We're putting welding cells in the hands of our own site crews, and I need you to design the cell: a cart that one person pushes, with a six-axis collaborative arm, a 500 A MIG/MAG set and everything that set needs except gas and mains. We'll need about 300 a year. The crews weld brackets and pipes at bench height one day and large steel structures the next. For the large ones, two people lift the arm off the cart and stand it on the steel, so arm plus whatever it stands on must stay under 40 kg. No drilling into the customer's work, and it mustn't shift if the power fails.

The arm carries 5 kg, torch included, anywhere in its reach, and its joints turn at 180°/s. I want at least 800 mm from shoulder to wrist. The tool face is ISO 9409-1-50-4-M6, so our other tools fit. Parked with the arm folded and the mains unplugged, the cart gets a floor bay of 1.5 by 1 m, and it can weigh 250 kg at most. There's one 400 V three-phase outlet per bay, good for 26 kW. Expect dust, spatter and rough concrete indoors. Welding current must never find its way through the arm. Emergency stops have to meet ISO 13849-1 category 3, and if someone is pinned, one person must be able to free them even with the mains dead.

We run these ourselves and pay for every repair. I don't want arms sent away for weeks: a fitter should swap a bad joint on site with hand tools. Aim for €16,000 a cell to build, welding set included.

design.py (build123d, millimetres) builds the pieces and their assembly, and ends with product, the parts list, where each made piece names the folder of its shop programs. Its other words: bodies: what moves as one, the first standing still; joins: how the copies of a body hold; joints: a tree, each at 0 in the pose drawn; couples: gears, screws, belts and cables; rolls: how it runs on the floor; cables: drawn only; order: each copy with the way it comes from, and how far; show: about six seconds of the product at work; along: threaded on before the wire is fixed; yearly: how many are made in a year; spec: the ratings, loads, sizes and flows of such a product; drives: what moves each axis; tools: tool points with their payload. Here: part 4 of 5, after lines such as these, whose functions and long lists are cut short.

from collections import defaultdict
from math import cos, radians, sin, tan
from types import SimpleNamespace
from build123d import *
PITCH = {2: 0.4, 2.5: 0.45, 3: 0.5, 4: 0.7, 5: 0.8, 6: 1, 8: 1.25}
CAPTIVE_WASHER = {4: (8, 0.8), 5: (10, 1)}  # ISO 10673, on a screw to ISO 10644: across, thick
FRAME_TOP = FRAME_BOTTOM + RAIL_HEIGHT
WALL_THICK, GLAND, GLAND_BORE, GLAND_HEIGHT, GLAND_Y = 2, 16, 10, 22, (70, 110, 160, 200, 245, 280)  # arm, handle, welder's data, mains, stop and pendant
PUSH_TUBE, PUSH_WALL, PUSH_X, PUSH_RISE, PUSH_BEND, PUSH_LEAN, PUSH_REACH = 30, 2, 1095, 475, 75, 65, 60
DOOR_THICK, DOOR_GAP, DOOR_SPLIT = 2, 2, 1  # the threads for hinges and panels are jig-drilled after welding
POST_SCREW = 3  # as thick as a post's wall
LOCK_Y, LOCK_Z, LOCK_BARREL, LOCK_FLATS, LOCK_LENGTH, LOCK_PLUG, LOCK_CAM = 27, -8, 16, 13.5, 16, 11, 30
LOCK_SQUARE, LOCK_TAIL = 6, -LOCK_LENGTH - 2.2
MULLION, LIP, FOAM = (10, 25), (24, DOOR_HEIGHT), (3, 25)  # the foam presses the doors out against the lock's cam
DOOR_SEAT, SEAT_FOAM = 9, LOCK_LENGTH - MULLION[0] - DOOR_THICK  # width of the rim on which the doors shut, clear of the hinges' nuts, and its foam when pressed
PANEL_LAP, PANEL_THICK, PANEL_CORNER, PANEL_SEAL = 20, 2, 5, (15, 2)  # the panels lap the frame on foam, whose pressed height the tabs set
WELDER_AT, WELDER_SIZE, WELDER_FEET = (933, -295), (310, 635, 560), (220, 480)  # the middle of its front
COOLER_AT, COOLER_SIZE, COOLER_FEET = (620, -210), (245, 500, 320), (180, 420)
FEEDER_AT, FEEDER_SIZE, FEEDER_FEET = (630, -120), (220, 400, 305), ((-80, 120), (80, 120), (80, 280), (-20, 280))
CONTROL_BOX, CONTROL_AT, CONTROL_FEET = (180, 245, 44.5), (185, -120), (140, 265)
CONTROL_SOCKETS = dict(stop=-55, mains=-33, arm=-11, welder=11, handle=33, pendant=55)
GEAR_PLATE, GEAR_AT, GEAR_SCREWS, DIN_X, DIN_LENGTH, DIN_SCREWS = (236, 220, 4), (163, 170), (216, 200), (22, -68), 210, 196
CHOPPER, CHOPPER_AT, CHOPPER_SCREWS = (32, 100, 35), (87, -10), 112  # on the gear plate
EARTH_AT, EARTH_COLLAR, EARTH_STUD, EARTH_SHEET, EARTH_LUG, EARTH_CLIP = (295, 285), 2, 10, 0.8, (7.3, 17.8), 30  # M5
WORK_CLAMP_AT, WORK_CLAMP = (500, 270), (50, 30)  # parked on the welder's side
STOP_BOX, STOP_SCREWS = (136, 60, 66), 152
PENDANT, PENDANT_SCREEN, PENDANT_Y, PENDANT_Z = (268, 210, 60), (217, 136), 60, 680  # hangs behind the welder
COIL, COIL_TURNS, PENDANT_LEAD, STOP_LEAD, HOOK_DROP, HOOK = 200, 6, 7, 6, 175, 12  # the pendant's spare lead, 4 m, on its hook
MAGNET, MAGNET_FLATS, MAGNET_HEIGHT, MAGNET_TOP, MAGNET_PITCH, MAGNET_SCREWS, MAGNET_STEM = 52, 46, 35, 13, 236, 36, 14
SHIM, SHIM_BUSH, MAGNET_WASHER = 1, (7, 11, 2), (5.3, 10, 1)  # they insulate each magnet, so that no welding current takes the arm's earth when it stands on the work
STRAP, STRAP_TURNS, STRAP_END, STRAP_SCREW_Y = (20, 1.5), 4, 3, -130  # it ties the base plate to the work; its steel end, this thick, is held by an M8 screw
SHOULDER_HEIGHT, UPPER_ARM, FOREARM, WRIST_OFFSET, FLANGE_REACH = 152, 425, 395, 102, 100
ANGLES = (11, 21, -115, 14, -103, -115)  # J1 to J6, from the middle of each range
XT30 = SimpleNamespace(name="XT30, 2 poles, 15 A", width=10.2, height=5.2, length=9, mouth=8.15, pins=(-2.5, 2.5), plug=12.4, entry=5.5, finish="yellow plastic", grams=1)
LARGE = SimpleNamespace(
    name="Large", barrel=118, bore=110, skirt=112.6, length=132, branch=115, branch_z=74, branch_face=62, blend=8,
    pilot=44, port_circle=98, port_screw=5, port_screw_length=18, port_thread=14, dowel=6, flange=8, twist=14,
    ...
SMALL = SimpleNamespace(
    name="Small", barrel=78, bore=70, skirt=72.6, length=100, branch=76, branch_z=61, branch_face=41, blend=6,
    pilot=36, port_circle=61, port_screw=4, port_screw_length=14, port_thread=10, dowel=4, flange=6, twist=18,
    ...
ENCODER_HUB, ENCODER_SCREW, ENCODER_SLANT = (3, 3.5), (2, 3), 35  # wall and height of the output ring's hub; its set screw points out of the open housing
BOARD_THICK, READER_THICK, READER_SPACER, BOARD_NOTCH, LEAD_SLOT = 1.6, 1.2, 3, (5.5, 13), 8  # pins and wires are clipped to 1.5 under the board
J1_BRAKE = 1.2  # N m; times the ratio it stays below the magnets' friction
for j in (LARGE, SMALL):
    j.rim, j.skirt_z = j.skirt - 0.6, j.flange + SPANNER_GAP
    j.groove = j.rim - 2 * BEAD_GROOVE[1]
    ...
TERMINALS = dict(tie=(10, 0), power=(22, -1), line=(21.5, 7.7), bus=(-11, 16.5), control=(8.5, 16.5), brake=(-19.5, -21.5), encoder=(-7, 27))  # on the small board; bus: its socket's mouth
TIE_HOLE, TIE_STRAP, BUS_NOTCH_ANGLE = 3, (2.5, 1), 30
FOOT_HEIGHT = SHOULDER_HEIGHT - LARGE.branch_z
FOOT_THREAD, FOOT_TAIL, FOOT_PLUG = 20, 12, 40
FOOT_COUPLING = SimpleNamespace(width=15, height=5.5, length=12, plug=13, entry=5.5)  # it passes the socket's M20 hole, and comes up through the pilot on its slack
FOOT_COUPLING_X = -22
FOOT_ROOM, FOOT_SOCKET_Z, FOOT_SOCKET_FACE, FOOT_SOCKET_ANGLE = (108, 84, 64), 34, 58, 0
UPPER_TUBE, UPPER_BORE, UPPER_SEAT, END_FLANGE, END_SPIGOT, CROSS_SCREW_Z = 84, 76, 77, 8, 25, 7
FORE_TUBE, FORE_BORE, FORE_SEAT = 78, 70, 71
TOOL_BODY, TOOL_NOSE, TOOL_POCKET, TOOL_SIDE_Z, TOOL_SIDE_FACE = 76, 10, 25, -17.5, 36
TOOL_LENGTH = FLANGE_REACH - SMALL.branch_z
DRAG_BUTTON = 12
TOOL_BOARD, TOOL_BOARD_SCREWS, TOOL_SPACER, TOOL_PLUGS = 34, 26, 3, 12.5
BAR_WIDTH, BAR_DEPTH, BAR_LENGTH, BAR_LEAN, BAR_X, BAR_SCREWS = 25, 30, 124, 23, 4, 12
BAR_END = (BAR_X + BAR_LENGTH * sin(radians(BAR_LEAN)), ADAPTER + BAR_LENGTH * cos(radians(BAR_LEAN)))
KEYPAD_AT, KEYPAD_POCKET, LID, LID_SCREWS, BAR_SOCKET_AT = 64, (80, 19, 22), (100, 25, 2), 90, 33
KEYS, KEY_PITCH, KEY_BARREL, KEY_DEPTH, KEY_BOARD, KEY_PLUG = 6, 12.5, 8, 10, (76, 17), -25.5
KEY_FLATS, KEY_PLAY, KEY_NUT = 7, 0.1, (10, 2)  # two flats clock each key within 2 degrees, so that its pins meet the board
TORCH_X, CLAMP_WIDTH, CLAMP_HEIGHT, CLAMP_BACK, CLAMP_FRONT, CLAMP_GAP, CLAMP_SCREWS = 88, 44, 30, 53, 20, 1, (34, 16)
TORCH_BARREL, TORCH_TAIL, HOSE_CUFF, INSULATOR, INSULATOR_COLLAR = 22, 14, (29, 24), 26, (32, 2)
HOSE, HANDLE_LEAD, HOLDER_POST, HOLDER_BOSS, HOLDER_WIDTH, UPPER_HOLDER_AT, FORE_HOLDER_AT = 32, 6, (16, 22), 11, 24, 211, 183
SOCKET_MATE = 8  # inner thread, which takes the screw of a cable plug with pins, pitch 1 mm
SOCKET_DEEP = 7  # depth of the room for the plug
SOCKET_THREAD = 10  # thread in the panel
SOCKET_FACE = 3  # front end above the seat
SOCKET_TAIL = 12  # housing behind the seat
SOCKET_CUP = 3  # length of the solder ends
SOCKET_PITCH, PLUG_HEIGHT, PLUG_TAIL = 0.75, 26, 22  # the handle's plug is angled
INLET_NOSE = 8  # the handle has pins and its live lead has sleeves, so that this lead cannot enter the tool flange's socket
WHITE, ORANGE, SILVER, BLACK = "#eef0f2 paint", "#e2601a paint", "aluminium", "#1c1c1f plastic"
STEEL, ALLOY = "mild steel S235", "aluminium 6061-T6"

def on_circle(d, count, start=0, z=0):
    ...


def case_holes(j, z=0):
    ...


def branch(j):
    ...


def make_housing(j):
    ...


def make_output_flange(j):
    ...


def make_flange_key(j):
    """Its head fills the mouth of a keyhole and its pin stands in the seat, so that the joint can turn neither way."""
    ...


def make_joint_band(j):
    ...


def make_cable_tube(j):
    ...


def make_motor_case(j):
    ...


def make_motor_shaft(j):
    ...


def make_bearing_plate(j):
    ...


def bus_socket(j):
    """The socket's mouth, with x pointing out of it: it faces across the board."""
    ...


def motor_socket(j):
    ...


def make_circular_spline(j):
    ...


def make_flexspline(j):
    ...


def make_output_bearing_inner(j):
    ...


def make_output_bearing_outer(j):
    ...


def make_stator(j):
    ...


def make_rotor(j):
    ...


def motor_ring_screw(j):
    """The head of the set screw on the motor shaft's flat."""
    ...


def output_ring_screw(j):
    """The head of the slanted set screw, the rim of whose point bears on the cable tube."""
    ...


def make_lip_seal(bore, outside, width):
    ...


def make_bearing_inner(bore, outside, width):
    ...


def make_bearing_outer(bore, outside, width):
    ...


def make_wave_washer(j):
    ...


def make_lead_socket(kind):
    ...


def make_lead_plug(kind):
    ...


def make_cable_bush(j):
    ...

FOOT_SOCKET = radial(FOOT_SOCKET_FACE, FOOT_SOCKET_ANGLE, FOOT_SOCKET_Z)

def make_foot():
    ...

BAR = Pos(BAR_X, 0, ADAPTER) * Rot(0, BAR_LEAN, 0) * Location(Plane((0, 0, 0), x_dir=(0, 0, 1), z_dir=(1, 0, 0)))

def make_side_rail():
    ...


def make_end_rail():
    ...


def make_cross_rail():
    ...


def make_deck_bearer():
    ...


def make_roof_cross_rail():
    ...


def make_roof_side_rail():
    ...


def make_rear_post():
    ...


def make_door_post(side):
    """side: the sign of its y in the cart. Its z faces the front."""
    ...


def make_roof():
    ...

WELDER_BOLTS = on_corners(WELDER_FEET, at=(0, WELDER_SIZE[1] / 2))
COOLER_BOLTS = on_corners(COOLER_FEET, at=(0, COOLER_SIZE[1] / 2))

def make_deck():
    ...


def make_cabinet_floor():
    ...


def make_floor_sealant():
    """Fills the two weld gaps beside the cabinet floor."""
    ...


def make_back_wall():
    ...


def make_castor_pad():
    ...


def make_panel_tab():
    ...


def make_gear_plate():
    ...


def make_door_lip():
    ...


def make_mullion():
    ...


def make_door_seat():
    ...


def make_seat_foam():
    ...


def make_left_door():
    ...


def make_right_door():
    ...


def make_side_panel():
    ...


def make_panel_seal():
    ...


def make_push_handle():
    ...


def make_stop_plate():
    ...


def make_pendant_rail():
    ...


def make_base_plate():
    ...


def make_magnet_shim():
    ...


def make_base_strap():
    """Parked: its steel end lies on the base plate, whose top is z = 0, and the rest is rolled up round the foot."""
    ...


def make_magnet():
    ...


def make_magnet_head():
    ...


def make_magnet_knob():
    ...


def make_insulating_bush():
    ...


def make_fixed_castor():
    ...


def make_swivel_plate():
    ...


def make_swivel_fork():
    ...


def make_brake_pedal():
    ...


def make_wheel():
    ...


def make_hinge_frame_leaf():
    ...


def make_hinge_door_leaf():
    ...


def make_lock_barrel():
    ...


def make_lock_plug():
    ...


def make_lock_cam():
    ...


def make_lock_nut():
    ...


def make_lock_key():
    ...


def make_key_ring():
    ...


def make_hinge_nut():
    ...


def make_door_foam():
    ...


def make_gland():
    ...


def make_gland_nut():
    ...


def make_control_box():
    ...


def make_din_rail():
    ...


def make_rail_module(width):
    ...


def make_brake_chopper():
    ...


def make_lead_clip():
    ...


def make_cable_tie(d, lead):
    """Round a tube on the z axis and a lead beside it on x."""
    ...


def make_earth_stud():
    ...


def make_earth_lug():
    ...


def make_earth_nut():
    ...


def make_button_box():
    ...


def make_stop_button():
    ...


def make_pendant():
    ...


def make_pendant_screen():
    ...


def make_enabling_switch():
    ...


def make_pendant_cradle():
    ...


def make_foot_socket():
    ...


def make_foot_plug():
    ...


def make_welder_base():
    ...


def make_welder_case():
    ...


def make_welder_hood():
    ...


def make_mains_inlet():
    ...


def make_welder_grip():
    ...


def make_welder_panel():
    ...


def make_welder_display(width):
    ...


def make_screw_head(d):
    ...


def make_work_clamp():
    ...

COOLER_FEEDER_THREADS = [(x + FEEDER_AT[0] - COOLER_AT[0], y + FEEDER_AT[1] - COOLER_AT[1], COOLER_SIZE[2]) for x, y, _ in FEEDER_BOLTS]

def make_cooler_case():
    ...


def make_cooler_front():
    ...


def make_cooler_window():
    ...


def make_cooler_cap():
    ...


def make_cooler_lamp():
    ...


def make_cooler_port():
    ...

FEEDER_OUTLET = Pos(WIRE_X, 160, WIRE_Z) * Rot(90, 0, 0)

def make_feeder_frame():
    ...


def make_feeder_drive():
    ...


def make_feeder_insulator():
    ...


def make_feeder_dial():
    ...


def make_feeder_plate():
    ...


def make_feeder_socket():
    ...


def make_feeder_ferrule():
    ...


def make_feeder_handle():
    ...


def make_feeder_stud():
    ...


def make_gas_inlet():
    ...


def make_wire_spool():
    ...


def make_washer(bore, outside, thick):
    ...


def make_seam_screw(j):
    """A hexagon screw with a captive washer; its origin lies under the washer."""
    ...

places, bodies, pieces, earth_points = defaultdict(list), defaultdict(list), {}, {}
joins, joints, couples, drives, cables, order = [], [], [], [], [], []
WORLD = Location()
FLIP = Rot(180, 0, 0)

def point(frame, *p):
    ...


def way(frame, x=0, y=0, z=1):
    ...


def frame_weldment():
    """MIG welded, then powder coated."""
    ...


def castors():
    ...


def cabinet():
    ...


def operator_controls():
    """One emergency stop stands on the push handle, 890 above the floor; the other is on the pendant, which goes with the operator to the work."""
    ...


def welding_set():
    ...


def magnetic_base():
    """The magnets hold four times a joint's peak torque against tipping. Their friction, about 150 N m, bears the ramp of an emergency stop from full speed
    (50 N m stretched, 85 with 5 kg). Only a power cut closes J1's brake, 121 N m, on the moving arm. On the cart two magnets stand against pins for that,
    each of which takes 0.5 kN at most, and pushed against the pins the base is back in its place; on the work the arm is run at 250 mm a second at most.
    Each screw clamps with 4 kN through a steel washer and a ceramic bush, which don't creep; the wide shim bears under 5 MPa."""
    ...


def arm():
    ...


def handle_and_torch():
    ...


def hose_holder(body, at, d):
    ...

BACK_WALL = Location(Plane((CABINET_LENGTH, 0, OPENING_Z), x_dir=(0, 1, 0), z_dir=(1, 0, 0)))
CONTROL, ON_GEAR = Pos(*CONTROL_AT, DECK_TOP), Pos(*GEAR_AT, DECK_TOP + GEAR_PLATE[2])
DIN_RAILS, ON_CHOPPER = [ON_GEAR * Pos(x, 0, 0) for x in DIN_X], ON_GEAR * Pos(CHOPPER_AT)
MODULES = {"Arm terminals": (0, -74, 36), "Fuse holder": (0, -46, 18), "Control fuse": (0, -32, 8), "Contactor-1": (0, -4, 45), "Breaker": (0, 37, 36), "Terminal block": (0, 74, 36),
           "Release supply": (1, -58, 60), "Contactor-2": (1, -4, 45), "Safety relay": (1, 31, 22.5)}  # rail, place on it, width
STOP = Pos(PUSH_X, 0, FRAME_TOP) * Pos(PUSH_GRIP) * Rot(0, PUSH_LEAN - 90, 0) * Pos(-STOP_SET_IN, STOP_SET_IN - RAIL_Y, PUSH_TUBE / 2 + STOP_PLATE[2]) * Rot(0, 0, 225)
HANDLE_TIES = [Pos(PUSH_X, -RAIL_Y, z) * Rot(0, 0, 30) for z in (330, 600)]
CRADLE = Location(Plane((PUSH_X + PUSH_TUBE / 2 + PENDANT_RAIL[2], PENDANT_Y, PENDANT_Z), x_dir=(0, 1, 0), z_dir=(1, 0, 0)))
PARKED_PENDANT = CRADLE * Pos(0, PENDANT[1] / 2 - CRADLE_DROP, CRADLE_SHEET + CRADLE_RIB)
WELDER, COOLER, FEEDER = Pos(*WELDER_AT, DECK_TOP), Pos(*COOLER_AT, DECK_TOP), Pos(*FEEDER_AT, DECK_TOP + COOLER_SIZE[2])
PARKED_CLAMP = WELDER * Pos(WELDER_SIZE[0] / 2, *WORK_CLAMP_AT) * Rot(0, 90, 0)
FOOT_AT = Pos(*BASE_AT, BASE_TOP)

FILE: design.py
COUPLING = FOOT_AT * Pos(FOOT_COUPLING_X, 0, 0) * Rot(0, 0, -90)
TURN = [Rot(0, 0, angle) for angle in ANGLES]
OUT1 = FOOT_AT * Pos(0, 0, FOOT_HEIGHT)
CASE1 = OUT1 * TURN[0]
OUT2 = CASE1 * branch(LARGE)
CASE2 = OUT2 * TURN[1]
CASE3 = CASE2 * Pos(UPPER_ARM, 0, 0) * Rot(0, 0, 180)
OUT3 = CASE2 * Pos(UPPER_ARM, 0, 0) * TURN[2]
CASE4 = OUT3 * Pos(FOREARM, 0, WRIST_OFFSET - SMALL.branch_face - LARGE.branch_face) * Rot(0, 180, 0)
OUT4 = CASE4 * TURN[3]
CASE5 = OUT4 * branch(SMALL).inverse()
OUT5 = CASE5 * TURN[4]
CASE6 = OUT5 * branch(SMALL).inverse()
OUT6 = CASE6 * TURN[5]
AXES = {  # size, places of housing and output, and the links that these belong to
    1: (LARGE, CASE1, OUT1, "shoulder", "cart"), 2: (LARGE, CASE2, OUT2, "upper arm", "shoulder"), 3: (LARGE, CASE3, OUT3, "upper arm", "forearm"),
    4: (SMALL, CASE4, OUT4, "forearm", "wrist 1"), 5: (SMALL, CASE5, OUT5, "wrist 1", "wrist 2"), 6: (SMALL, CASE6, OUT6, "wrist 2", "tool")}
TOOL_BOARD_AT = OUT6 * Pos(0, 0, TOOL_SPACER - TOOL_POCKET)
TOOL = OUT6 * Pos(0, 0, -TOOL_LENGTH) * Rot(0, 0, 45) * FLIP
TORCH = TOOL * Pos(TORCH_X, 0, BAR_END[1])
KEYPAD = TOOL * BAR * Pos(KEYPAD_AT, 0, BAR_DEPTH / 2)

KEY_BOARD_AT = KEYPAD * Pos(0, 0, LID[2] - KEY_DEPTH) * FLIP
BAR_SOCKET = TOOL * BAR * Pos(BAR_SOCKET_AT, 0, -BAR_DEPTH / 2) * FLIP
UPPER_HOLDER = CASE2 * Location(Plane((UPPER_HOLDER_AT, 0, LARGE.branch_z), x_dir=(0, 1, 0), z_dir=(-1, 0, 0)))
FORE_HOLDER = OUT3 * Location(Plane((FORE_HOLDER_AT, 0, -LARGE.branch_face), x_dir=(0, 1, 0), z_dir=(-1, 0, 0)))
HOSE_TIES = [Location(Plane((106, -419, 1098), x_dir=(-3, 0, -1), z_dir=(-2, 3, 6))), Location(Plane((205, -62, 1190), x_dir=(1, -1, 1), z_dir=(1, 1, 0)))]

frame_weldment()
WHEELS = castors()
cabinet()
welding_set()
operator_controls()
magnetic_base()
arm()
handle_and_torch()
UPPER_EYE = hose_holder("upper arm", UPPER_HOLDER, UPPER_TUBE)
FORE_EYE = hose_holder("forearm", FORE_HOLDER, FORE_TUBE)


# ---- Cables
def cable(d, finish, *through):
    cables.append({"d": d, "finish": finish, "through": list(through)})


def via(body, frame, p, towards=None):
    return [body, point(frame, *p)] + ([way(frame, *towards)] if towards else [])


def free(body, *spots):
    return [via(body, WORLD, p) for p in spots]


def backwards(run):
    return [spot[:2] + [[-v for v in towards] for towards in spot[2:]] for spot in reversed(run)]


def corner(body, frame, at, come, go, r):
    """A quarter turn of radius r, where the two ways would meet at a point."""
    at, come, go = Vector(at), Vector(come), Vector(go)
    return [via(body, frame, at - come * r * (1 - sin(a)) + go * r * (1 - cos(a)), come * cos(a) + go * sin(a)) for a in map(radians, (0, 45, 90))]


X, Y, Z = Vector(1, 0, 0), Vector(0, 1, 0), Vector(0, 0, 1)
BUS = (("red plastic", -1), ("black plastic", 0), ("#3058c0 plastic", 1))  # 48 V, 0 V and the control lead, and where each lies
CORES = (("red plastic", -1.5), ("black plastic", -0.5), ("white plastic", 0.5), ("green plastic", 1.5))  # of a plug with a pitch of 1
CONTROL_LEAD, THIN_WIRE, WIRE_ENTRY = 1.8, 0.8, 2.6  # twisted cores of AWG 26; AWG 28; height of a plug's or terminal's contacts over its board


def tube_run(n, lane):
    """The joint's own lead. Its ferrules pass from the output flange through the cable tube and the tie to the screw terminals of the drive board."""
    j, case, out, fixed, turning = AXES[n]
    y = lane * j.wire
    mouth = Vector(TERMINALS["line"]) * j.spread - Vector(3.1, 2.54) if lane > 0 else Vector(TERMINALS["power"]) * j.spread + Vector(-4.5, (lane + 0.5) * j.terminal_pitch)
    return [via(turning, out, (0, y, j.flange), Z), via(fixed, case, (0, y, j.brake_z), Z), *corner(fixed, case, (0, y, j.tie_z), Z, X, j.wire_bend),
            via(fixed, case, (TERMINALS["tie"][0] * j.spread, y, j.tie_z), X), via(fixed, case, mouth + Z * (j.board_top + WIRE_ENTRY), X)]


def branch_run(n, lane):
    """From a plug across the drive board, down through its notch and round the brake, and out through the branch. The bus wires pass over the control plug."""
    j, case, _, fixed, _ = AXES[n]
    x, y, notch = (j.case + j.bore) / 4, -lane * j.wire, case * Rot(0, 0, BUS_NOTCH_ANGLE)
    control, across = Vector(TERMINALS["control"]) * j.spread, X.rotate(Axis.Z, -BUS_NOTCH_ANGLE)
    if lane > 0:
        z, bend = j.board_top + 1.3, SMALL.wire_bend
        start = [via(fixed, case, control + X * 3.4 + Z * z, X)]
    else:
        z, bend, pole = j.board_top + WIRE_ENTRY + 1, j.wire_bend, -5 * (lane + 0.5)
        start = [via(fixed, case * bus_socket(j), (XT30.plug - XT30.entry, pole, WIRE_ENTRY), X), via(fixed, case, control + Vector(-3, pole, z), X)]
    return [*start, *corner(fixed, notch, (x, y, z), across, -Z, bend), via(fixed, case * Rot(0, 0, BUS_NOTCH_ANGLE / 2), (x, y, (z - bend + j.branch_z + LARGE.wire_bend) / 2), -2 * Y - Z),
            *corner(fixed, case, (x, y, j.branch_z), -Z, X, LARGE.wire_bend)]


def arm_wiring():
    for finish, lane in BUS:
        y, thick = lane * LARGE.wire, LARGE.wire if lane < 1 else CONTROL_LEAD  # 2.5 mm2, in thin ETFE
        cable(thick, finish, via("cart", FOOT_AT, (FOOT_SOCKET_FACE - FOOT_TAIL, y, FOOT_SOCKET_Z), -X), via("cart", FOOT_AT, (27 + y, 19, 22), Y - Z / 2),
              via("cart", FOOT_AT, (2, 40 + y, 6), -X), via("cart", COUPLING, (-FOOT_COUPLING.length, -2 * y, FOOT_COUPLING.height / 2), X))
        cable(thick, finish, via("cart", COUPLING, (FOOT_COUPLING.plug - FOOT_COUPLING.entry, -2 * y, FOOT_COUPLING.height / 2), X), via("cart", FOOT_AT, (2, -32 - y, 8), X + Z / 4),
              via("cart", FOOT_AT, (22 + y, -16, 24), Y + Z), via("cart", FOOT_AT, (9, y - 1, 42), Z - X), via("cart", FOOT_AT, (0, y, FOOT_ROOM[2]), Z), *tube_run(1, lane))
        cable(thick, finish, *branch_run(1, lane), *tube_run(2, lane))
        cable(thick, finish, *branch_run(2, lane), via("upper arm", CASE2, (UPPER_ARM / 2, 0, LARGE.branch_z + 2 * y), X), *backwards(branch_run(3, lane)))
        thick = min(thick, SMALL.wire)  # 1.5 mm2 from the elbow on, which the 16 A fuse protects
        cable(thick, finish, *backwards(tube_run(3, lane)), *corner("forearm", OUT3, (0, y, -LARGE.branch_face), -Z, X, 45),
              via("forearm", OUT3, (FOREARM / 2, 0, 2 * y - LARGE.branch_face), X), *backwards(branch_run(4, lane)))
        for n in (4, 5):
            cable(thick, finish, *branch_run(n + 1, lane), *tube_run(n, lane))
    cable(CONTROL_LEAD, BUS[2][0], via("tool", TOOL_BOARD_AT, (0, SMALL.wire, BOARD_THICK), Z), *tube_run(6, 1))  # with a fourth core for 0 V
    for j, case, _, fixed, _ in AXES.values():
        x, top = -(j.case + j.bore) / 4, j.board_top
        for finish, y in (("yellow plastic", -2), ("green plastic", 0), ("brown plastic", 2)):  # the motor's phases
            z = j.case_top - 5
            cable(1.8 if j is LARGE else 1.4, finish, via(fixed, case, (2 - j.stator / 2, y, z), -X), *corner(fixed, case, (x, y, z), -X, Z, 6.5),
                  *corner(fixed, case, (x, y, top + WIRE_ENTRY), Z, X, 6.5), via(fixed, case * motor_socket(j), (j.motor_plug.plug - j.motor_plug.entry, -y, j.motor_plug.height / 2), -X))
        coil = [("brake", y, pin, j.brake / 2 - 0.6, j.brake_z + 8) for y, pin in ((-3.6, 0.5), (-4.9, -0.5))]
        for name, y, pin, r, z in coil + [("encoder", 4.5, 0, j.encoder / 2 + 3, j.reader_z + READER_THICK / 2)]:  # the encoder's lead has six cores
            px, py = TERMINALS[name][0] * j.spread + pin, TERMINALS[name][1] * j.spread
            across = Vector(px - x, py - y, 0).normalized()
            cable(THIN_WIRE if name == "brake" else 1.2, "grey plastic", via(fixed, case, (0.4 - r, y, z), -X), *corner(fixed, case, (x, y, z), -X, Z, 4.2), *corner(fixed, case, (x, y, top + 6.4), Z, across, 4.2),
                  *corner(fixed, case, (px, py, top + 7.8), across, -Z, 4.2), via(fixed, case, (px, py, top + 3), -Z))
    for side, depth, cores in ((X, SOCKET_TAIL + SOCKET_CUP, CORES), (Y, DRAG_BUTTON, CORES[1:3])):  # tool socket and drag button
        for finish, place in cores:
            aside = Z.cross(side) * place
            cable(THIN_WIRE, finish, via("tool", OUT6, aside + side * (TOOL_SIDE_FACE - depth) + Z * TOOL_SIDE_Z, -side), via("tool", TOOL_BOARD_AT, aside + side * TOOL_PLUGS + Z * (BOARD_THICK + 2), -side))
    for finish, y in CORES:
        cable(THIN_WIRE, finish, via("tool", BAR_SOCKET, (1, y, -SOCKET_TAIL - SOCKET_CUP), -Z), via("tool", KEY_BOARD_AT, (KEY_PLUG, y, BOARD_THICK + 2), -Z))


def through_eye(body, eye, x=0, y=0):
    return [via(body, eye, (x, y, z), Z) for z in (-HOLDER_WIDTH / 2 - 3, HOLDER_WIDTH / 2 + 3)]


def tied(k, x=0):
    return via("forearm", HOSE_TIES[k], (x, 0, 0), Z)


def dress_pack():
    cable(HOSE - 1, BLACK, via("cart", FEEDER * FEEDER_OUTLET, (0, 0, 20), Z), *free("cart", (534, -51, 588), (471, -80, 555), (432, -78, 470)),
          *free("cart", (436, -78, 345), (440, -170, 255), (430, -275, 330), (420, -290, 460), (412, -215, 538), (398, -100, 560), (335, 5, 566), (212, 12, 572), (112, -80, 580), (93, -206, 594), (172, -268, 620), (252, -298, 670)),
          *free("upper arm", (315, -290, 750)), *through_eye("upper arm", UPPER_EYE), *free("upper arm", (305, -365, 940), (176, -448, 1030)),
          tied(0), *free("forearm", (94, -335, 1166)), *through_eye("forearm", FORE_EYE), tied(1), *free("forearm", *HOSE_LOOP),
          via("tool", TORCH, (0, 0, -HOSE_CUFF[1]), Z))
    beside = (HOSE - 1 + HANDLE_LEAD) / 2
    cable(HANDLE_LEAD, BLACK, control_lead("handle"), *through_wall(1), *free("cart", (412, 110, 375), (400, 105, 440), (390, 60, 520), (335, -2, 590), (250, -25, 575), (200, -48, 560), (135, -100, 580), (115, -195, 612), (180, -245, 636), (262, -275, 685)),
          *free("upper arm", (285, -292, 760), (260, -310, 870), (130, -406, 1012)), tied(0, beside), *free("forearm", (76, -385, 1161), (135, -277, 1212), (196, -115, 1212)),
          tied(1, beside), *free("forearm", (268, -48, 1193), *LEAD_LOOP),
          *[via("tool", BAR_SOCKET, p) for p in ((58, 30, -18), (60, 22, 6), (44, 7, 23))], via("tool", BAR_SOCKET, (PLUG_TAIL, 0, PLUG_HEIGHT), -X))
    loop = [*on_circle(HOSE + 1, 8)[3:], (beside + HANDLE_LEAD / 2 + 1, 0, 0), *on_circle(HOSE + 1, 8)[1:4]]
    for at in HOSE_TIES:  # cable ties hold the lead on the hose
        cable(2, BLACK, *[via("forearm", at, p) for p in loop])
    cable(2, BLACK, *[via("forearm", HOSE_TIES[0], (-r, r / 2, 0)) for r in (15, 40)])  # the uncut tail


def control_lead(socket):
    return via("cart", CONTROL, (CONTROL_SOCKETS[socket], CONTROL_BOX[1] / 2 + 14, 24), Y)


def through_wall(k):
    return [via("cart", BACK_WALL, (GLAND_Y[k], 0, z), Z) for z in (-10, GLAND_HEIGHT + 4)]


def terminal(name, side, y=0):
    row, place, _ = MODULES[name]
    return via("cart", DIN_RAILS[row], (32 * side, place + y, 50), Z)


def link(finish, start, end, rise=22, d=3):
    cable(d, finish, start, ["cart", list((Vector(start[1]) + Vector(end[1])) / 2 + Z * rise)], *backwards([end]))


def behind(frame, size, x, z, towards=Y):
    return via("cart", frame, (x, size[1], z), towards)


def along_rails(aside):
    """On the far side rail, behind cooler and welder, and round onto the end rail."""
    z = FRAME_TOP + 4
    return [via("cart", WORLD, (x, 330 + aside, z), X) for x in (490, 980)] + [via("cart", WORLD, (1082 + aside, 313 + aside / 2, z), (3, -2, 0)), via("cart", WORLD, (1118 + aside, 230, z), -Y)]


def cabinet_wiring():
    earth, violet, grey = "#9cc020 plastic", "#7a3cb0 plastic", "grey plastic"
    cable(8, BLACK, terminal("Terminal block", 1, -6), *free("cart", (262, 215, 345)), *through_wall(3), *free("cart", (440, 225, 305), (475, 295, 250), (620, 308, 235), (750, 345, 250), (815, 385, 285)),
          behind(WELDER, WELDER_SIZE, -100, 80, -Y))
    for finish, y in (("brown plastic", -12), ("blue plastic", -4)):
        link(finish, terminal("Terminal block", -1, y), terminal("Breaker", -1, -y), 32 + y)
    cable(8, BLACK, terminal("Breaker", 1), *free("cart", (205, 165, 345), (170, 95, 335), (156, 62, 285)), *backwards([control_lead("mains")]))
    link(earth, terminal("Terminal block", 1, -14), terminal("Breaker", 1, 4))  # the earth core of that lead

    cable(9, BLACK, control_lead("arm"), *free("cart", (180, 52, 285), (165, 72, 325)), *backwards([terminal("Arm terminals", -1, -4)]))
    link("red plastic", terminal("Arm terminals", -1, 12), terminal("Fuse holder", -1), 14)
    link("red plastic", terminal("Fuse holder", 1), terminal("Contactor-1", 1, -12), 14)
    link("red plastic", terminal("Contactor-1", -1, -12), terminal("Contactor-2", 1, -12), 14)
    link("red plastic", terminal("Contactor-2", -1, -12), terminal("Arm terminals", 1, 12), 60)
    link(violet, terminal("Arm terminals", -1, 8), terminal("Control fuse", -1), 24, 2)
    link(violet, terminal("Control fuse", 1, 2), terminal("Contactor-1", 1), 20, 2)
    link(violet, terminal("Contactor-1", -1), terminal("Contactor-2", 1), 14, 2)
    link(violet, terminal("Contactor-2", -1), terminal("Arm terminals", 1, 6), 70, 2)
    link(violet, terminal("Control fuse", 1, -2), terminal("Release supply", 1, 20), 45, 2)  # charges its battery
    link(BLACK, terminal("Release supply", 1, -26), terminal("Arm terminals", -1, -13), 14, 4)  # two cores: its output to the control line, and 0 V
    link(grey, terminal("Release supply", -1, 20), terminal("Safety relay", -1, -2), 40, 3)  # from the release key
    link(grey, terminal("Safety relay", 1, -7), terminal("Contactor-1", -1, 16), 16, 4)  # four cores to each contactor: coil and mirror contact
    link(grey, terminal("Safety relay", -1, -7), terminal("Contactor-2", -1, 4), 14, 4)
    link(BLACK, via("cart", ON_CHOPPER, (0, CHOPPER[1] / 2 - 10, CHOPPER[2]), Z), terminal("Arm terminals", 1, 16), 55, 6)  # two cores, on the arm's side of the contactors
    cable(9, BLACK, terminal("Arm terminals", 1, -4), *free("cart", (262, 80, 345)), *through_wall(0), *free("cart", (414, 35, 368), (395, -100, 440), (390, -215, 500), (350, -205, 562)),
          via("cart", FOOT_AT * FOOT_SOCKET, (0, 0, FOOT_PLUG), -Z))

    cable(STOP_LEAD, grey, terminal("Safety relay", 1), *free("cart", (120, 175, 350), (112, 110, 355), (122, 55, 278)), *backwards([control_lead("stop")]))
    cable(STOP_LEAD, grey, terminal("Safety relay", 1, 7), *free("cart", (155, 215, 355), (235, 232, 372), (310, 243, 353)), *through_wall(4), *free("cart", (416, 256, 320), (422, 292, 255)), *along_rails(0),
          *free("cart", (1118, -80, 235), (1118, -250, 235), (1115, -310, 258)), *[via("cart", at, ((PUSH_TUBE + STOP_LEAD) / 2, 0, 0), Z) for at in HANDLE_TIES],
          *free("cart", (1120, -330, 680), (1112, -358, 750), (1108, -356, 800)), via("cart", STOP, (STOP_BOX[0] / 2, 0, 20), -X))
    middle = (HOOK + PENDANT_LEAD - COIL) / 2 - HOOK_DROP
    coil = [via("cart", CRADLE, (-COIL / 2 * cos(radians(45 * k)), middle + COIL / 2 * sin(radians(45 * k)), 8 + k)) for k in range(8 * COIL_TURNS)]
    cable(PENDANT_LEAD, BLACK, control_lead("pendant"), *free("cart", (278, 65, 250), (298, 150, 262), (305, 245, 305), (326, 278, 340)), *through_wall(5), *free("cart", (418, 288, 320), (426, 312, 258)),
          *along_rails(8), *free("cart", (1126, 60, 240), (1122, -25, 300)), *coil, *free("cart", (1165, -125, 450), (1155, -155, 590)),
          via("cart", PARKED_PENDANT, (-PENDANT[0] / 2 - 30, 0, PENDANT[2] / 2), X))
    cable(7, grey, control_lead("welder"), *free("cart", (240, 62, 250), (284, 120, 282), (315, 158, 338)), *through_wall(2),
          *free("cart", (440, 185, 305), (465, 260, 240), (510, 298, 230), (620, 298, 230), (750, 328, 242), (840, 388, 265)), behind(WELDER, WELDER_SIZE, -70, 80, -Y))

    ways = {"Cabinet floor-1": (1, 14, [(280, 240, 262), (245, 248, 300)]),
            "Side panel-1": (1, 8, [(290, -335, 280), (305, -270, 245), (310, -160, 238), (310, -50, 238), (310, 60, 238), (305, 170, 245), (265, 228, 290)]),
            "Side panel-2": (-1, 16, [(88, 335, 275), (105, 295, 265), (135, 265, 302)]),
            "Left door-1": (-1, 10, [(22, 255, 280), (60, 235, 250), (95, 242, 265), (130, 250, 302)]),
            "Right door-1": (-1, 4, [(22, -265, 280), (60, -285, 250), (75, -230, 240), (75, -130, 238), (62, -30, 238), (47, 70, 238), (46, 140, 238), (48, 208, 240), (90, 226, 262), (128, 234, 300)])}
    for sheet, (side, y, spots) in ways.items():
        body, lug = earth_points[sheet]
        cable(3, earth, *[via(body, lug, (x, 0, 0), X) for x in (EARTH_LUG[0] + 3, (EARTH_LUG[1] if body == "cart" else EARTH_CLIP) + 3)], *free("cart", *spots), *backwards([terminal("Terminal block", side, y)]))


def welding_lines():
    cable(16, BLACK, behind(WELDER, WELDER_SIZE, -90, 300), *free("cart", (770, 410, 545)), behind(FEEDER, FEEDER_SIZE, 70, 24, -Y))
    cable(16, BLACK, behind(WELDER, WELDER_SIZE, 80, 150), *free("cart", (1070, 400, 365), (1128, 340, 360), (1112, 245, 380)), via("cart", PARKED_CLAMP, (WORK_CLAMP[0], 0, WORK_CLAMP[1] / 2), -X))
    cable(8, BLACK, behind(WELDER, WELDER_SIZE, -110, 360), *free("cart", (740, 385, 585)), behind(FEEDER, FEEDER_SIZE, 35, 24, -Y))
    cable(8, BLACK, behind(WELDER, WELDER_SIZE, -110, 180), *free("cart", (760, 380, 403)), behind(COOLER, COOLER_SIZE, 80, 180, -Y))
    cable(10, "#2a4fa8 rubber", behind(COOLER, COOLER_SIZE, -40, 240), via("cart", COOLER, (-40, COOLER_SIZE[1] + 50, 292)), behind(FEEDER, FEEDER_SIZE, -50, 24, -Y))
    sleeve_end = via("cart", WORLD, (430, 295, 560), (-1, 5, -3))  # the torch's return water, sleeved where it leaves the feeder
    cable(8, BLACK, via("cart", FEEDER, (-FEEDER_SIZE[0] / 2, 325, 98), -X), *free("cart", (475, 216, 620), (445, 236, 594)), sleeve_end)
    cable(8, "#c4182a rubber", sleeve_end, *free("cart", (415, 345, 520), (405, 325, 478), (450, 262, 450)), via("cart", COOLER, (-COOLER_SIZE[0] / 2, 460, 220), X))


HOSE_LOOP = [(290, -12, 1164), (351, 95, 1081), (335, 211, 1005), (277, 268, 973), (209, 249, 960), (158, 191, 947), (127, 131, 919)]
LEAD_LOOP = [(332, 5, 1164), (374, 100, 1084), (357, 224, 1005), (293, 290, 974), (219, 270, 946), (172, 205, 924), (145, 150, 896)]
arm_wiring()
dress_pack()
cabinet_wiring()
welding_lines()


# ---- What each piece is made of, or bought as


def made(material, finish, *names, **more):
    for name in names:
        pieces[name] = {"folder": name.lower().replace(" ", "_"), "material": material, "finish": finish, **more}


def bought(sold_as, *parts):
    """parts: name, material, finish, grams and perhaps threads."""
    for name, material, finish, grams, *threads in parts:
        pieces[name] = {"bought": sold_as, "material": material, "finish": finish, "grams": grams, **({"threads": sum(threads, [])} if threads else {})}


def threads(d, spots, run, male=False, pitch=None):
    return [{"male": male, "d": d, "pitch": pitch or PITCH[d], "from": list(p), "to": [a + b for a, b in zip(p, run)]} for p in spots]


def connector(name, kind):
    bought(f"keyed connector {kind.name}, board socket with cable plug", *[(f"{name} {half}", "PA6 with brass contacts", kind.finish, kind.grams) for half in ("socket", "plug")])


def hub_thread(head):
    d, length = ENCODER_SCREW
    return threads(d, [point(head, 0, 0, 0)], [length * v for v in way(head, z=-1)])


made(STEEL, WHITE, "Side rail", "End rail", "Cross rail", "Deck bearer", "Deck", "Cabinet floor", "Castor pad", "Left door post", "Right door post", "Rear post", "Back wall",
     "Roof cross rail", "Roof side rail", "Mullion", "Door seat", "Roof", "Panel tab", "Push handle", "Stop plate", "Pendant rail")
made("steel DC01", ORANGE, "Left door", "Right door", "Door lip", "Side panel")
made("galvanised steel DX51D", "zinc steel", "Gear plate")
made(ALLOY, "#8b8883 paint", "Base plate")
made(ALLOY, WHITE, "Foot", "Upper tube", "Forearm tube", "Wrist end piece")
made("aluminium A356", WHITE, "Elbow")
made(ALLOY, SILVER, "Upper end piece", "Tool flange", "Handle adapter", "Handle bar", "Keypad lid", "Torch clamp", "Torch clamp cap")
made("rubber EPDM", "#8d9097 rubber", "Seam band")
made("acetal (POM)", BLACK, "Torch insulator", "Magnet shim")
made("stainless steel 303", "stainless steel", "Hose post")
made("FR4", "green", "Tool board", "Keypad board")
ORIGIN = [(0, 0, 0)]
for j in (LARGE, SMALL):
    n, g = j.name + " ", j.grams
    made("aluminium A356", WHITE, n + "housing")
    made("aluminium 7075-T6", SILVER, n + "output flange")
    made(ALLOY, SILVER, n + "motor case", n + "bearing plate")
    made("steel C45", "bright steel", n + "motor shaft")
    made("steel C45", "blackened steel", n + "flange key")
    made("stainless steel 304", "stainless steel", n + "cable tube")
    made("ABS", "#e4e5e6 plastic", n + "cap")
    made(ALLOY, "#d9481c paint", n + "cap ring")
    made("FR4", "green", n + "drive board")
    made("rubber NBR", "#eef0f2 rubber", n + "joint band")
    bought("flanged plain bush {} x {} x {}, flange {}, plastic".format(*j.bush), (n + "cable bush", "filled pa6 with solid lubricant", "dark grey plastic", g["bush"]))
    bought(f"strain wave reducer, hat set {j.size} with a {j.ring} brim, 100 to 1, {j.rated} N m", (n + "circular spline", "alloy steel", "grey steel", g["spline"]), (n + "flexspline", "alloy steel", "bright steel", g["flexspline"]),
           (n + "wave generator", "alloy steel", "bright steel", g["wave"], threads(j.gear_screw, [(j.wave_hub / 2, 0, j.set_screw_z)], (j.shaft_flat - j.wave_hub / 2, 0, 0))))
    bought(f"crossed roller bearing for a size {j.size} hat gear, {j.ring} across, sealed", (n + "output bearing inner", "bearing steel", "bright steel", g["inner"]),
           (n + "output bearing outer", "bearing steel", "bright steel", g["outer"], threads(j.gear_screw, case_holes(j, j.ring_top), (0, 0, j.spline_top + 1 - j.ring_top))))
    bought(f"frameless torque motor {j.stator} x {j.stack}, bore {j.rotor_bore}, {j.motor_torque} N m, wound for {j.motor_rpm} rpm at 48 V", (n + "stator", "laminated silicon steel and copper", "copper", g["stator"]),
           (n + "rotor", "steel ring with neodymium magnets", "nickel", g["rotor"]))
    bought(f"spring-applied brake {j.brake_torque} N m, 48 V, hollow, {j.brake} x {j.brake_height}", (n + "brake", STEEL, "zinc steel", g["brake"]), (n + "brake disc", "steel hub with linings", "blackened steel", g["disc"]))
    bought(f"dual magnetic ring encoder {j.encoder}, absolute 19 bit, SPI, 3.3 V, set-screw hubs", (n + "encoder reader", "FR4", "green", j.encoder / 6),
           (n + "motor encoder ring", "steel with a magnetic track", "blackened steel", j.encoder * 0.7, hub_thread(motor_ring_screw(j))),
           (n + "output encoder ring", "steel with a magnetic track", "blackened steel", j.encoder / 4, hub_thread(output_ring_screw(j))))
    bought("wave spring washer for bearing {}, {} x {} x {}, free height {}, {} N fitted".format(j.bearing_name, *j.washer, j.washer_free, j.preload), (n + "wave washer", "spring steel", "blackened steel", g["washer"]))
    pieces[n + "wave washer"]["flexible"] = True
    bought(f"push-mount cable tie {TIE_STRAP[0]} x {40 * j.wire:g} for a {TIE_HOLE} hole", (n + "cable tie", "PA6", "white plastic", 0.15))
    bought(f"male-female hexagon standoff M{j.small_screw} x {j.pillar}, brass",
           (n + "pillar", "brass", "brass", g["pillar"], threads(j.small_screw, ORIGIN, (0, 0, -2 * j.small_screw), True), threads(j.small_screw, [(0, 0, j.pillar)], (0, 0, -7))))
    bought("rotary shaft seal {} x {} x {}, type A, nbr".format(*j.seal), (n + "lip seal", "rubber NBR", "black rubber", j.seal[2]))
    bought("narrow rotary shaft seal {} x {} x {}, type G, nbr".format(*j.inner_seal), (n + "inner seal", "rubber NBR", "black rubber", j.inner_seal[0] / 12))
    under = CAPTIVE_WASHER[j.port_screw][1]
    bought(f"hexagon screw with captive washer M{j.port_screw} x {j.port_screw_length}, class 10.9, ISO 10644",
           (n + "seam screw", "steel, class 10.9", "zinc steel", g["screw"], threads(j.port_screw, ORIGIN, (0, 0, under - j.port_screw_length), True)))
    connector(n + "phase", j.motor_plug)
    bought("thin section ball bearing {} x {} x {}, sealed".format(*j.tube_bearing), (n + "tube bearing inner", "bearing steel", "bright steel", g["thin_inner"]),
           (n + "tube bearing outer", "bearing steel", "bright steel", g["thin_outer"]))
    pieces[n + "shaft bearing inner"] = pieces[n + "shaft bearing outer"] = {"bought": "BEARING " + j.bearing_name}
    pieces[n + "O-ring"] = {"bought": f"ORING {j.bore - 2 * j.cap_cord:g}x{j.cap_cord:g}"}
bought(f"spring-applied brake {J1_BRAKE} N m, 48 V, hollow, {LARGE.brake} x {LARGE.brake_height}", ("J1 brake", STEEL, "zinc steel", LARGE.grams["brake"]),
       ("J1 brake disc", "steel hub with linings", "blackened steel", LARGE.grams["disc"]))
for n, d in (("Upper", UPPER_TUBE), ("Forearm", FORE_TUBE), ("Hose", HOSE)):
    bought(f"T-bolt band clamp {d}, rubber lined, with M6 boss", (n + " band clamp", "stainless steel 304", "stainless steel", 25 + d / 3, threads(6, [(d / 2 + HOLDER_BOSS, 0, 0)], (3.5 - HOLDER_BOSS, 0, 0))),
           (n + " clamp liner", "rubber EPDM", "#3f6fd0 rubber", d / 5), (n + " clamp nut", "aluminium", "#c4182a paint", 4))
bought("fixed castor, polyurethane 125 x 37, plate 100 x 85, 200 kg", ("Fixed castor", "steel", "#2f4034 paint", 560), ("Fixed castor wheel", "polyurethane on iron", "#2b1f20 plastic", 600))
bought("heavy pressed-steel swivel castor 125, foot brake, 160 high", ("Swivel plate", "steel", "#2f4034 paint", 330), ("Swivel fork", "steel", "#2f4034 paint", 520),
       ("Brake pedal", "steel", "#2f4034 paint", 70), ("Swivel castor wheel", "polyurethane on iron", "#2b1f20 plastic", 600))
bought("butt hinge 40 x 42 x 1.5, steel, 2 screws a leaf", ("Hinge frame leaf", "steel", "#55554e paint", 18), ("Hinge door leaf", "steel", "#55554e paint", 14))
bought("cam lock 16 x 16, ramped cam 30, keyed alike", ("Lock barrel", "zinc die-cast", "chrome", 12, threads(LOCK_BARREL, ORIGIN, (0, 0, -LOCK_LENGTH), True, 1)),
       ("Lock plug", "zinc die-cast", "zinc steel", 11, threads(4, [(0, 0, LOCK_TAIL)], (0, 0, 5.5))), ("Lock cam", "steel", "zinc steel", 6),
       ("Lock nut", "zinc steel", "zinc steel", 2, threads(LOCK_BARREL, [(0, 0, -DOOR_THICK)], (0, 0, -2.5), pitch=1)), ("Lock key", "brass", "nickel", 7), ("Key ring", "spring steel", "nickel", 0.6))
pieces["Hinge nut"] = {"bought": f"ISO10511 M{POST_SCREW}"}
bought("self-adhesive foam tape {1} x {0}, soft open-cell polyurethane, 5 kPa".format(*FOAM), ("Door foam", "foam", "black foam", 2.2))
bought(f"self-adhesive foam tape {DOOR_SEAT} x {SEAT_FOAM + 1}, soft open-cell polyurethane, 5 kPa", ("Seat foam", "foam", "black foam", 3.5))
bought(f"self-adhesive foam tape {PANEL_SEAL[0]} x {PANEL_SEAL[1] + 1}, soft open-cell polyurethane, 5 kPa", ("Panel seal", "foam", "black foam", 4.3))
bought("polyurethane joint sealant", ("Floor sealant", "polyurethane", "#c4c6c8 rubber", 9))
bought("aramid webbing strap {} x {}, 2 m, with steel end plate for M8 and rubber-sleeved cam buckle, 5 kN".format(*STRAP), ("Base strap", "aramid webbing", "#d9b43c plastic", 120))
bought("spacer sleeve 2.2 x 4 x 3, brass", ("Spacer", "brass", "brass", 0.22))
bought("domed polyamide gland with locknut, M16 x 1.5, grips 5 to 10", ("Gland", "PA6", BLACK, 5.5, threads(GLAND, ORIGIN, (0, 0, -8), True, 1.5)),
       ("Gland nut", "PA6", BLACK, 1.3, threads(GLAND, [(0, 0, -WALL_THICK)], (0, 0, -5), pitch=1.5)))
bought("switchable permanent magnet 52, 1.35 kN, with turn knob", ("Magnet", "steel and neodymium", "nickel", 340), ("Magnet knob", "PA6", BLACK, 25),
       ("Magnet head", "steel", "#d0203c paint", 150, threads(5, on_circle(MAGNET_SCREWS, 2, 0, MAGNET_HEIGHT), (0, 0, -10))))
bought("robot control box 230 V, 2 kW, 48 V 42 A out, with safety inputs", ("Control box", "galvanised steel", "zinc steel", 2500))
bought(f"earthing weld stud M5 x {EARTH_STUD} with collar", ("Earth stud", STEEL, "copper", 2.7, threads(5, [(0, 0, EARTH_COLLAR)], (0, 0, EARTH_STUD - EARTH_COLLAR), True)))
bought("crimp ring terminal M5, blue, 1.5-2.5 mm2", ("Earth lug", "copper, tinned", "tin", 0.85))
bought("serrated flange nut M5, class 8, zinc plated, DIN 6923", ("Earth nut", "steel, class 8", "zinc steel", 2.1, threads(5, ORIGIN, (0, 0, 5))))
bought(f"top-hat rail EN 60715, 35 x 7.5 x {DIN_LENGTH}", ("DIN rail", "steel", "zinc steel", 66))
bought("safety contactor, 2 poles, 25 A at 48 V DC, mirror contact, 24 V coil, for DIN rail", ("Contactor", "PA6 V0", "light grey plastic", 350))
bought("two-channel safety relay, category 4, cross-short and contactor monitoring, instant and 0.5 s delayed outputs, 24 V, for DIN rail", ("Safety relay", "PA6 V0", "#e8c21a plastic", 190))
bought("buffer supply with NiMH battery 20 Wh, charger and fuse, regulated 48 V 2 A out through a diode, remote on, for DIN rail", ("Release supply", "PA6 V0", "grey plastic", 600))
bought("fuse holder with a slow 16 A fuse, 10 x 38, for DIN rail", ("Fuse holder", "PA6 V0", "light grey plastic", 65))
bought("fuse terminal with a 2 A fuse, 5 x 20, for DIN rail", ("Control fuse", "PA6 V0", "grey plastic", 20))
bought("brake chopper with resistor, 54 V, 50 W steady, 1 kW for a second", ("Brake chopper", "aluminium", "black paint", 220))
bought("terminal block 48 V, control line, 0 V, data pair and earth, 32 A, for DIN rail", ("Arm terminals", "PA6 V0", "grey plastic", 70))
bought("circuit breaker and isolator, 2 poles, C16, 30 mA earth trip, for DIN rail", ("Breaker", "PA6 V0", "light grey plastic", 220))
bought("terminal block L, N and eight earths, 32 A, for DIN rail", ("Terminal block", "PA6 V0", "grey plastic", 90))
bought("button box with two-channel emergency stop, reset button and brake release key, 24 V", ("Button box", "ABS", "#e8c21a plastic", 330), ("Emergency stop button", "PA6", "red plastic", 40))
bought("teach pendant, 10 inch touch screen, two-channel emergency stop, three-position enabling switch, 24 V", ("Teach pendant", "ABS", "dark grey plastic", 1350),
       ("Pendant screen", "glass", "#10161e plastic", 190), ("Pendant stop button", "PA6", "red plastic", 40), ("Enabling switch", "PA6", "#e8c21a plastic", 20))
bought("wall cradle for a teach pendant, with a hook for its lead", ("Pendant cradle", "aluminium", "#2a2a2f paint", 450))
bought("cable tie 3.6 x 150, natural", ("Handle cable tie", "PA6", "white plastic", 0.6))
bought("self-adhesive cable clip for a 3 lead", ("Cable clip", "PA6", "white plastic", 0.4))
bought("ceramic shoulder bush M5, {} x 9.5, collar {} x {}, ground faces".format(*SHIM_BUSH), ("Insulating bush", "alumina ceramic", "#1c1c1f ceramic", 1.2))
pieces["Magnet washer"] = {"bought": "ISO7089 M5", "finish": "blackened steel"}
connector("Bus", XT30)
bought("keyed in-line connector with latch, 2 poles of 15 A and 3 of 3 A, socket with plug", *[("Coupling " + half, "PA6 with brass contacts", BLACK, 2) for half in ("socket", "plug")])
bought("sealed bayonet connector M20, 48 V 30 A, control line and data, earthed shell, socket with plug",
       ("Foot socket", "brass", "nickel", 40, threads(FOOT_THREAD, ORIGIN, (0, 0, -FOOT_TAIL), True, 1.5)), ("Foot plug", "PA6", BLACK, 35))
bought("circular connector M8 A, 4 pins, panel, front mount, 30 V, 3 A",
       ("Socket shell", "brass, nickel plated", "nickel", 5, threads(SOCKET_THREAD, ORIGIN, (0, 0, -SOCKET_TAIL), True, SOCKET_PITCH), threads(SOCKET_MATE, [(0, 0, SOCKET_FACE)], (0, 0, -SOCKET_DEEP), pitch=1)),
       ("Socket insert", "pa66", "black plastic", 0.7), ("Socket contacts", "brass, gold plated", "gold", 0.6))
bought("screw cap for an M8 socket", ("Socket cap", "brass, nickel plated", "nickel", 2.8, threads(SOCKET_MATE, [(0, 0, SOCKET_FACE)], (0, 0, -5), True, 1)))
bought("circular connector M8 A, 4 pins, male, panel, front mount, 30 V, 3 A", ("Handle inlet", "brass, nickel plated", "nickel", 7, threads(SOCKET_THREAD, ORIGIN, (0, 0, -SOCKET_TAIL), True, SOCKET_PITCH),
       threads(SOCKET_MATE, [(0, 0, SOCKET_FACE)], (0, 0, INLET_NOSE), True, 1)))
bought("moulded angled cable plug M8 A, 4 pins, female, 30 V, 3 A", ("Handle plug", "PA6", BLACK, 8, threads(SOCKET_MATE, [(0, 0, SOCKET_FACE + 2)], (0, 0, INLET_NOSE - 2), pitch=1)))
bought("short-bodied push button M12 x 1, sealed, momentary, 24 V 1 A", ("Drag button", "stainless steel", "stainless steel", 8, threads(DRAG_BUTTON, ORIGIN, (0, 0, -DRAG_BUTTON), True, 1)))
bought("panel push button 8 mm with two flats and nut, momentary, for a board, 24 V", ("Key", "stainless steel", "stainless steel", 3, threads(KEY_BARREL, ORIGIN, (0, 0, -KEY_DEPTH), True, 0.5)),
       ("Key nut", "brass, nickel plated", "nickel", 0.6, threads(KEY_BARREL, ORIGIN, (0, 0, -KEY_NUT[1]), pitch=0.5)))
CUFF_THREAD = [(0, 0, -TORCH_TAIL)], (0, 0, TORCH_TAIL - 2)
bought(f"end sleeve of a torch hose {HOSE}, with union thread M{TORCH_BARREL} x 1.5", ("Hose cuff", "PA6", BLACK, 11, threads(TORCH_BARREL, *CUFF_THREAD, pitch=1.5)))
bought("water-cooled MIG torch 500 A, 35 degree neck, with index hole", ("Torch body", "brass in PA6", BLACK, 260, threads(TORCH_BARREL, *CUFF_THREAD, True, 1.5)),
       ("Torch nut", "PA6", "#f0c814 plastic", 10), ("Torch neck", "copper, sheathed", "#26222a paint", 170),
       ("Contact tip", "copper", "copper", 35), ("Nozzle seat", "brass", "brass", 10), ("Torch nozzle", "copper", "nickel", 45))
bought("dual-pulse MIG welder 500 A, with mains inlet 400 V 63 A", ("Mains inlet", "PA6", "red plastic", 180),
       ("Welder base", "steel", BLACK, 14000, threads(8, WELDER_BOLTS, (0, 0, 16))), ("Welder case", "steel", "#f2a010 paint", 26000),
       ("Welder hood", "ABS V0", "#2a2a2f plastic", 4500), ("Welder panel", "PC", "#4a5c7a plastic", 300), ("Welder display", "PC", "#8c1c30 plastic", 10), ("Welder grip", "ABS", "#f2a83c plastic", 60),
       ("Welder job display", "PC", "#8c1c30 plastic", 4), ("Welder screw head", "steel", "blackened steel", 2))
bought("switchable magnet work clamp 500 A, 50 across", ("Work clamp", "brass, steel and neodymium", "brass", 600))
bought("torch water cooler 10 L, filled, with pump, fan and flow switch", ("Cooler case", "steel", "#c00c24 paint", 24000, threads(8, COOLER_BOLTS, (0, 0, 16)), threads(6, COOLER_FEEDER_THREADS, (0, 0, -12))),
       ("Cooler front", "steel", "#141416 paint", 800), ("Cooler window", "PC", "#aab4c4 plastic", 10), ("Cooler cap", "PP", "white plastic", 20), ("Cooler port", "PP", "#d8202c plastic", 15),
       ("Cooler lamp", "PC", "#b01828 plastic", 5), ("Cooler screw head", "steel", "zinc steel", 1))
bought("open MIG feed unit, 24 V motor, with gas valve, loaded", ("Feeder frame", "steel", "#1e1f1e paint", 4200), ("Feeder drive", "steel", "#222426 paint", 5200),
       ("Feeder insulator", "phenolic laminate", "#a85a1c plastic", 50), ("Feeder dial", "aluminium", SILVER, 5), ("Feeder plate", "aluminium", "#b8cbe4 paint", 15), ("Feeder socket", "PA6", "#1c4468 plastic", 30),
       ("Feeder stud", "brass", "brass", 40), ("Gas inlet", "brass", "brass", 12), ("Wire spool", "coppered steel wire", "copper", 5300),
       ("Feeder ferrule", "brass", "brass", 75), ("Feeder handle", "steel", "chrome", 90), ("Feeder screw head", "steel", "zinc steel", 3))

SEAM_POSES = [(53.5, -37, 29, -18.5, 17, -50), (57, -32.5, 23.5, -20, 19.5, -20), (60.5, -25.5, 15, -23, 23, 10), (57.5, -15, 3, -32.5, 22, 40),
              (23.5, -20.5, 3.5, -37, -7.5, 70), (19.5, -38, 26, -17.5, -9.5, 100), (27.5, -44.5, 38.5, -9, 0.5, 130)]


def pose(angles, seconds, **more):
    return {"move": {f"J{n}": angle for n, angle in enumerate(angles, 1)}, "seconds": seconds, **more}


def copies(name, shape):
    return [place * shape for place in places[name]]


if __name__ == "__main__":
    assembly = Compound(children=[
        *copies("End rail", make_end_rail()),  # End rail
        *copies("Side rail", make_side_rail()),  # Side rail
        *copies("Cross rail", make_cross_rail()),  # Cross rail
        *copies("Deck bearer", make_deck_bearer()),  # Deck bearer
        *copies("Deck", make_deck()),  # Deck
        *copies("Cabinet floor", make_cabinet_floor()),  # Cabinet floor
        *copies("Castor pad", make_castor_pad()),  # Castor pad
        *copies("Right door post", make_door_post(-1)),  # Right door post
        *copies("Left door post", make_door_post(1)),  # Left door post
        *copies("Rear post", make_rear_post()),  # Rear post
        *copies("Back wall", make_back_wall()),  # Back wall
        *copies("Roof cross rail", make_roof_cross_rail()),  # Roof cross rail
        *copies("Roof side rail", make_roof_side_rail()),  # Roof side rail
        *copies("Mullion", make_mullion()),  # Mullion
        *copies("Door seat", make_door_seat()),  # Door seat
        *copies("Roof", make_roof()),  # Roof
        *copies("Panel tab", make_panel_tab()),  # Panel tab
        *copies("Push handle", make_push_handle()),  # Push handle
        *copies("Stop plate", make_stop_plate()),  # Stop plate
        *copies("Pendant rail", make_pendant_rail()),  # Pendant rail
        *copies("Fixed castor", make_fixed_castor()),  # Fixed castor
        *copies("Fixed castor wheel", make_wheel()),  # Fixed castor wheel
        *copies("Swivel plate", make_swivel_plate()),  # Swivel plate
        *copies("Swivel fork", make_swivel_fork()),  # Swivel fork
        *copies("Brake pedal", make_brake_pedal()),  # Brake pedal
        *copies("Swivel castor wheel", make_wheel()),  # Swivel castor wheel
        *copies("Gland", make_gland()),  # Gland
        *copies("Gland nut", make_gland_nut()),  # Gland nut
        *copies("Gear plate", make_gear_plate()),  # Gear plate
        *copies("DIN rail", make_din_rail()),  # DIN rail
        *copies("Arm terminals", make_rail_module(MODULES["Arm terminals"][2])),  # Arm terminals
        *copies("Fuse holder", make_rail_module(MODULES["Fuse holder"][2])),  # Fuse holder
        *copies("Control fuse", make_rail_module(MODULES["Control fuse"][2])),  # Control fuse
        *copies("Contactor", make_rail_module(MODULES["Contactor-1"][2])),  # Contactor
        *copies("Safety relay", make_rail_module(MODULES["Safety relay"][2])),  # Safety relay
        *copies("Release supply", make_rail_module(MODULES["Release supply"][2])),  # Release supply
        *copies("Breaker", make_rail_module(MODULES["Breaker"][2])),  # Breaker
        *copies("Terminal block", make_rail_module(MODULES["Terminal block"][2])),  # Terminal block
        *copies("Brake chopper", make_brake_chopper()),  # Brake chopper
        *copies("Earth stud", make_earth_stud()),  # Earth stud
        *copies("Earth lug", make_earth_lug()),  # Earth lug
        *copies("Earth nut", make_earth_nut()),  # Earth nut
        *copies("Control box", make_control_box()),  # Control box
        *copies("Floor sealant", make_floor_sealant()),  # Floor sealant
        *copies("Door foam", make_door_foam()),  # Door foam
        *copies("Seat foam", make_seat_foam()),  # Seat foam
        *copies("Left door", make_left_door()),  # Left door
        *copies("Door lip", make_door_lip()),  # Door lip
        *copies("Cable clip", make_lead_clip()),  # Cable clip
        *copies("Hinge frame leaf", make_hinge_frame_leaf()),  # Hinge frame leaf
        *copies("Hinge door leaf", make_hinge_door_leaf()),  # Hinge door leaf
        *copies("Hinge nut", make_hinge_nut()),  # Hinge nut
        *copies("Right door", make_right_door()),  # Right door
        *copies("Lock barrel", make_lock_barrel()),  # Lock barrel
        *copies("Lock plug", make_lock_plug()),  # Lock plug
        *copies("Lock nut", make_lock_nut()),  # Lock nut
        *copies("Lock key", make_lock_key()),  # Lock key
        *copies("Key ring", make_key_ring()),  # Key ring
        *copies("Lock cam", make_lock_cam()),  # Lock cam
        *copies("Side panel", make_side_panel()),  # Side panel
        *copies("Panel seal", make_panel_seal()),  # Panel seal
        *copies("Button box", make_button_box()),  # Button box
        *copies("Emergency stop button", make_stop_button()),  # Emergency stop button
        *copies("Handle cable tie", make_cable_tie(PUSH_TUBE, STOP_LEAD)),  # Handle cable tie
        *copies("Pendant cradle", make_pendant_cradle()),  # Pendant cradle
        *copies("Teach pendant", make_pendant()),  # Teach pendant
        *copies("Pendant screen", make_pendant_screen()),  # Pendant screen
        *copies("Pendant stop button", make_stop_button()),  # Pendant stop button
        *copies("Enabling switch", make_enabling_switch()),  # Enabling switch
        *copies("Welder base", make_welder_base()),  # Welder base
        *copies("Welder case", make_welder_case()),  # Welder case
        *copies("Welder hood", make_welder_hood()),  # Welder hood
        *copies("Welder panel", make_welder_panel()),  # Welder panel
        *copies("Welder display", make_welder_display(42)),  # Welder display
        *copies("Welder job display", make_welder_display(16)),  # Welder job display
        *copies("Welder screw head", make_screw_head(11)),  # Welder screw head
        *copies("Welder grip", make_welder_grip()),  # Welder grip
        *copies("Mains inlet", make_mains_inlet()),  # Mains inlet
        *copies("Work clamp", make_work_clamp()),  # Work clamp
        *copies("Cooler case", make_cooler_case()),  # Cooler case
        *copies("Cooler front", make_cooler_front()),  # Cooler front
        *copies("Cooler window", make_cooler_window()),  # Cooler window
        *copies("Cooler cap", make_cooler_cap()),  # Cooler cap
        *copies("Cooler port", make_cooler_port()),  # Cooler port
        *copies("Cooler lamp", make_cooler_lamp()),  # Cooler lamp
        *copies("Cooler screw head", make_screw_head(8)),  # Cooler screw head
        *copies("Feeder frame", make_feeder_frame()),  # Feeder frame
        *copies("Feeder drive", make_feeder_drive()),  # Feeder drive
        *copies("Feeder insulator", make_feeder_insulator()),  # Feeder insulator
        *copies("Feeder dial", make_feeder_dial()),  # Feeder dial
        *copies("Feeder plate", make_feeder_plate()),  # Feeder plate
        *copies("Feeder socket", make_feeder_socket()),  # Feeder socket
        *copies("Feeder stud", make_feeder_stud()),  # Feeder stud
        *copies("Feeder ferrule", make_feeder_ferrule()),  # Feeder ferrule
        *copies("Feeder handle", make_feeder_handle()),  # Feeder handle
        *copies("Feeder screw head", make_screw_head(12)),  # Feeder screw head
        *copies("Wire spool", make_wire_spool()),  # Wire spool
        *copies("Gas inlet", make_gas_inlet()),  # Gas inlet
        *copies("Base plate", make_base_plate()),  # Base plate
        *copies("Insulating bush", make_insulating_bush()),  # Insulating bush
        *copies("Magnet washer", make_washer(*MAGNET_WASHER)),  # Magnet washer
        *copies("Magnet shim", make_magnet_shim()),  # Magnet shim
        *copies("Magnet", make_magnet()),  # Magnet
        *copies("Magnet head", make_magnet_head()),  # Magnet head
        *copies("Magnet knob", make_magnet_knob()),  # Magnet knob
        *copies("Foot", make_foot()),  # Foot
        *copies("Foot socket", make_foot_socket()),  # Foot socket
        *copies("Foot plug", make_foot_plug()),  # Foot plug
        *copies("Base strap", make_base_strap()),  # Base strap
        *copies("Coupling socket", make_lead_socket(FOOT_COUPLING)),  # Coupling socket
        *copies("Coupling plug", make_lead_plug(FOOT_COUPLING)),  # Coupling plug
        *copies("Bus socket", make_lead_socket(XT30)),  # Bus socket
        *copies("Bus plug", make_lead_plug(XT30)),  # Bus plug
        *copies("Large output flange", make_output_flange(LARGE)),  # Large output flange
        *copies("Large flange key", make_flange_key(LARGE)),  # Large flange key
        *copies("Large seam screw", make_seam_screw(LARGE)),  # Large seam screw
        *copies("Large cable tube", make_cable_tube(LARGE)),  # Large cable tube
        *copies("Large cable bush", make_cable_bush(LARGE)),  # Large cable bush
        *copies("Large joint band", make_joint_band(LARGE)),  # Large joint band
        *copies("Large circular spline", make_circular_spline(LARGE)),  # Large circular spline
        *copies("Large output bearing inner", make_output_bearing_inner(LARGE)),  # Large output bearing inner
        *copies("Large output bearing outer", make_output_bearing_outer(LARGE)),  # Large output bearing outer
        *copies("Large flexspline", make_flexspline(LARGE)),  # Large flexspline
        *copies("Large housing", make_housing(LARGE)),  # Large housing
        *copies("Large motor case", make_motor_case(LARGE)),  # Large motor case
        *copies("Large lip seal", make_lip_seal(*LARGE.seal)),  # Large lip seal
        *copies("Large inner seal", make_lip_seal(*LARGE.inner_seal)),  # Large inner seal
        *copies("Large stator", make_stator(LARGE)),  # Large stator
        *copies("Large motor shaft", make_motor_shaft(LARGE)),  # Large motor shaft
        *copies("Large rotor", make_rotor(LARGE)),  # Large rotor
        *copies("Large shaft bearing inner", make_bearing_inner(*LARGE.bearing)),  # Large shaft bearing inner
        *copies("Large shaft bearing outer", make_bearing_outer(*LARGE.bearing)),  # Large shaft bearing outer
        *copies("Large wave washer", make_wave_washer(LARGE)),  # Large wave washer
        *copies("Large bearing plate", make_bearing_plate(LARGE)),  # Large bearing plate
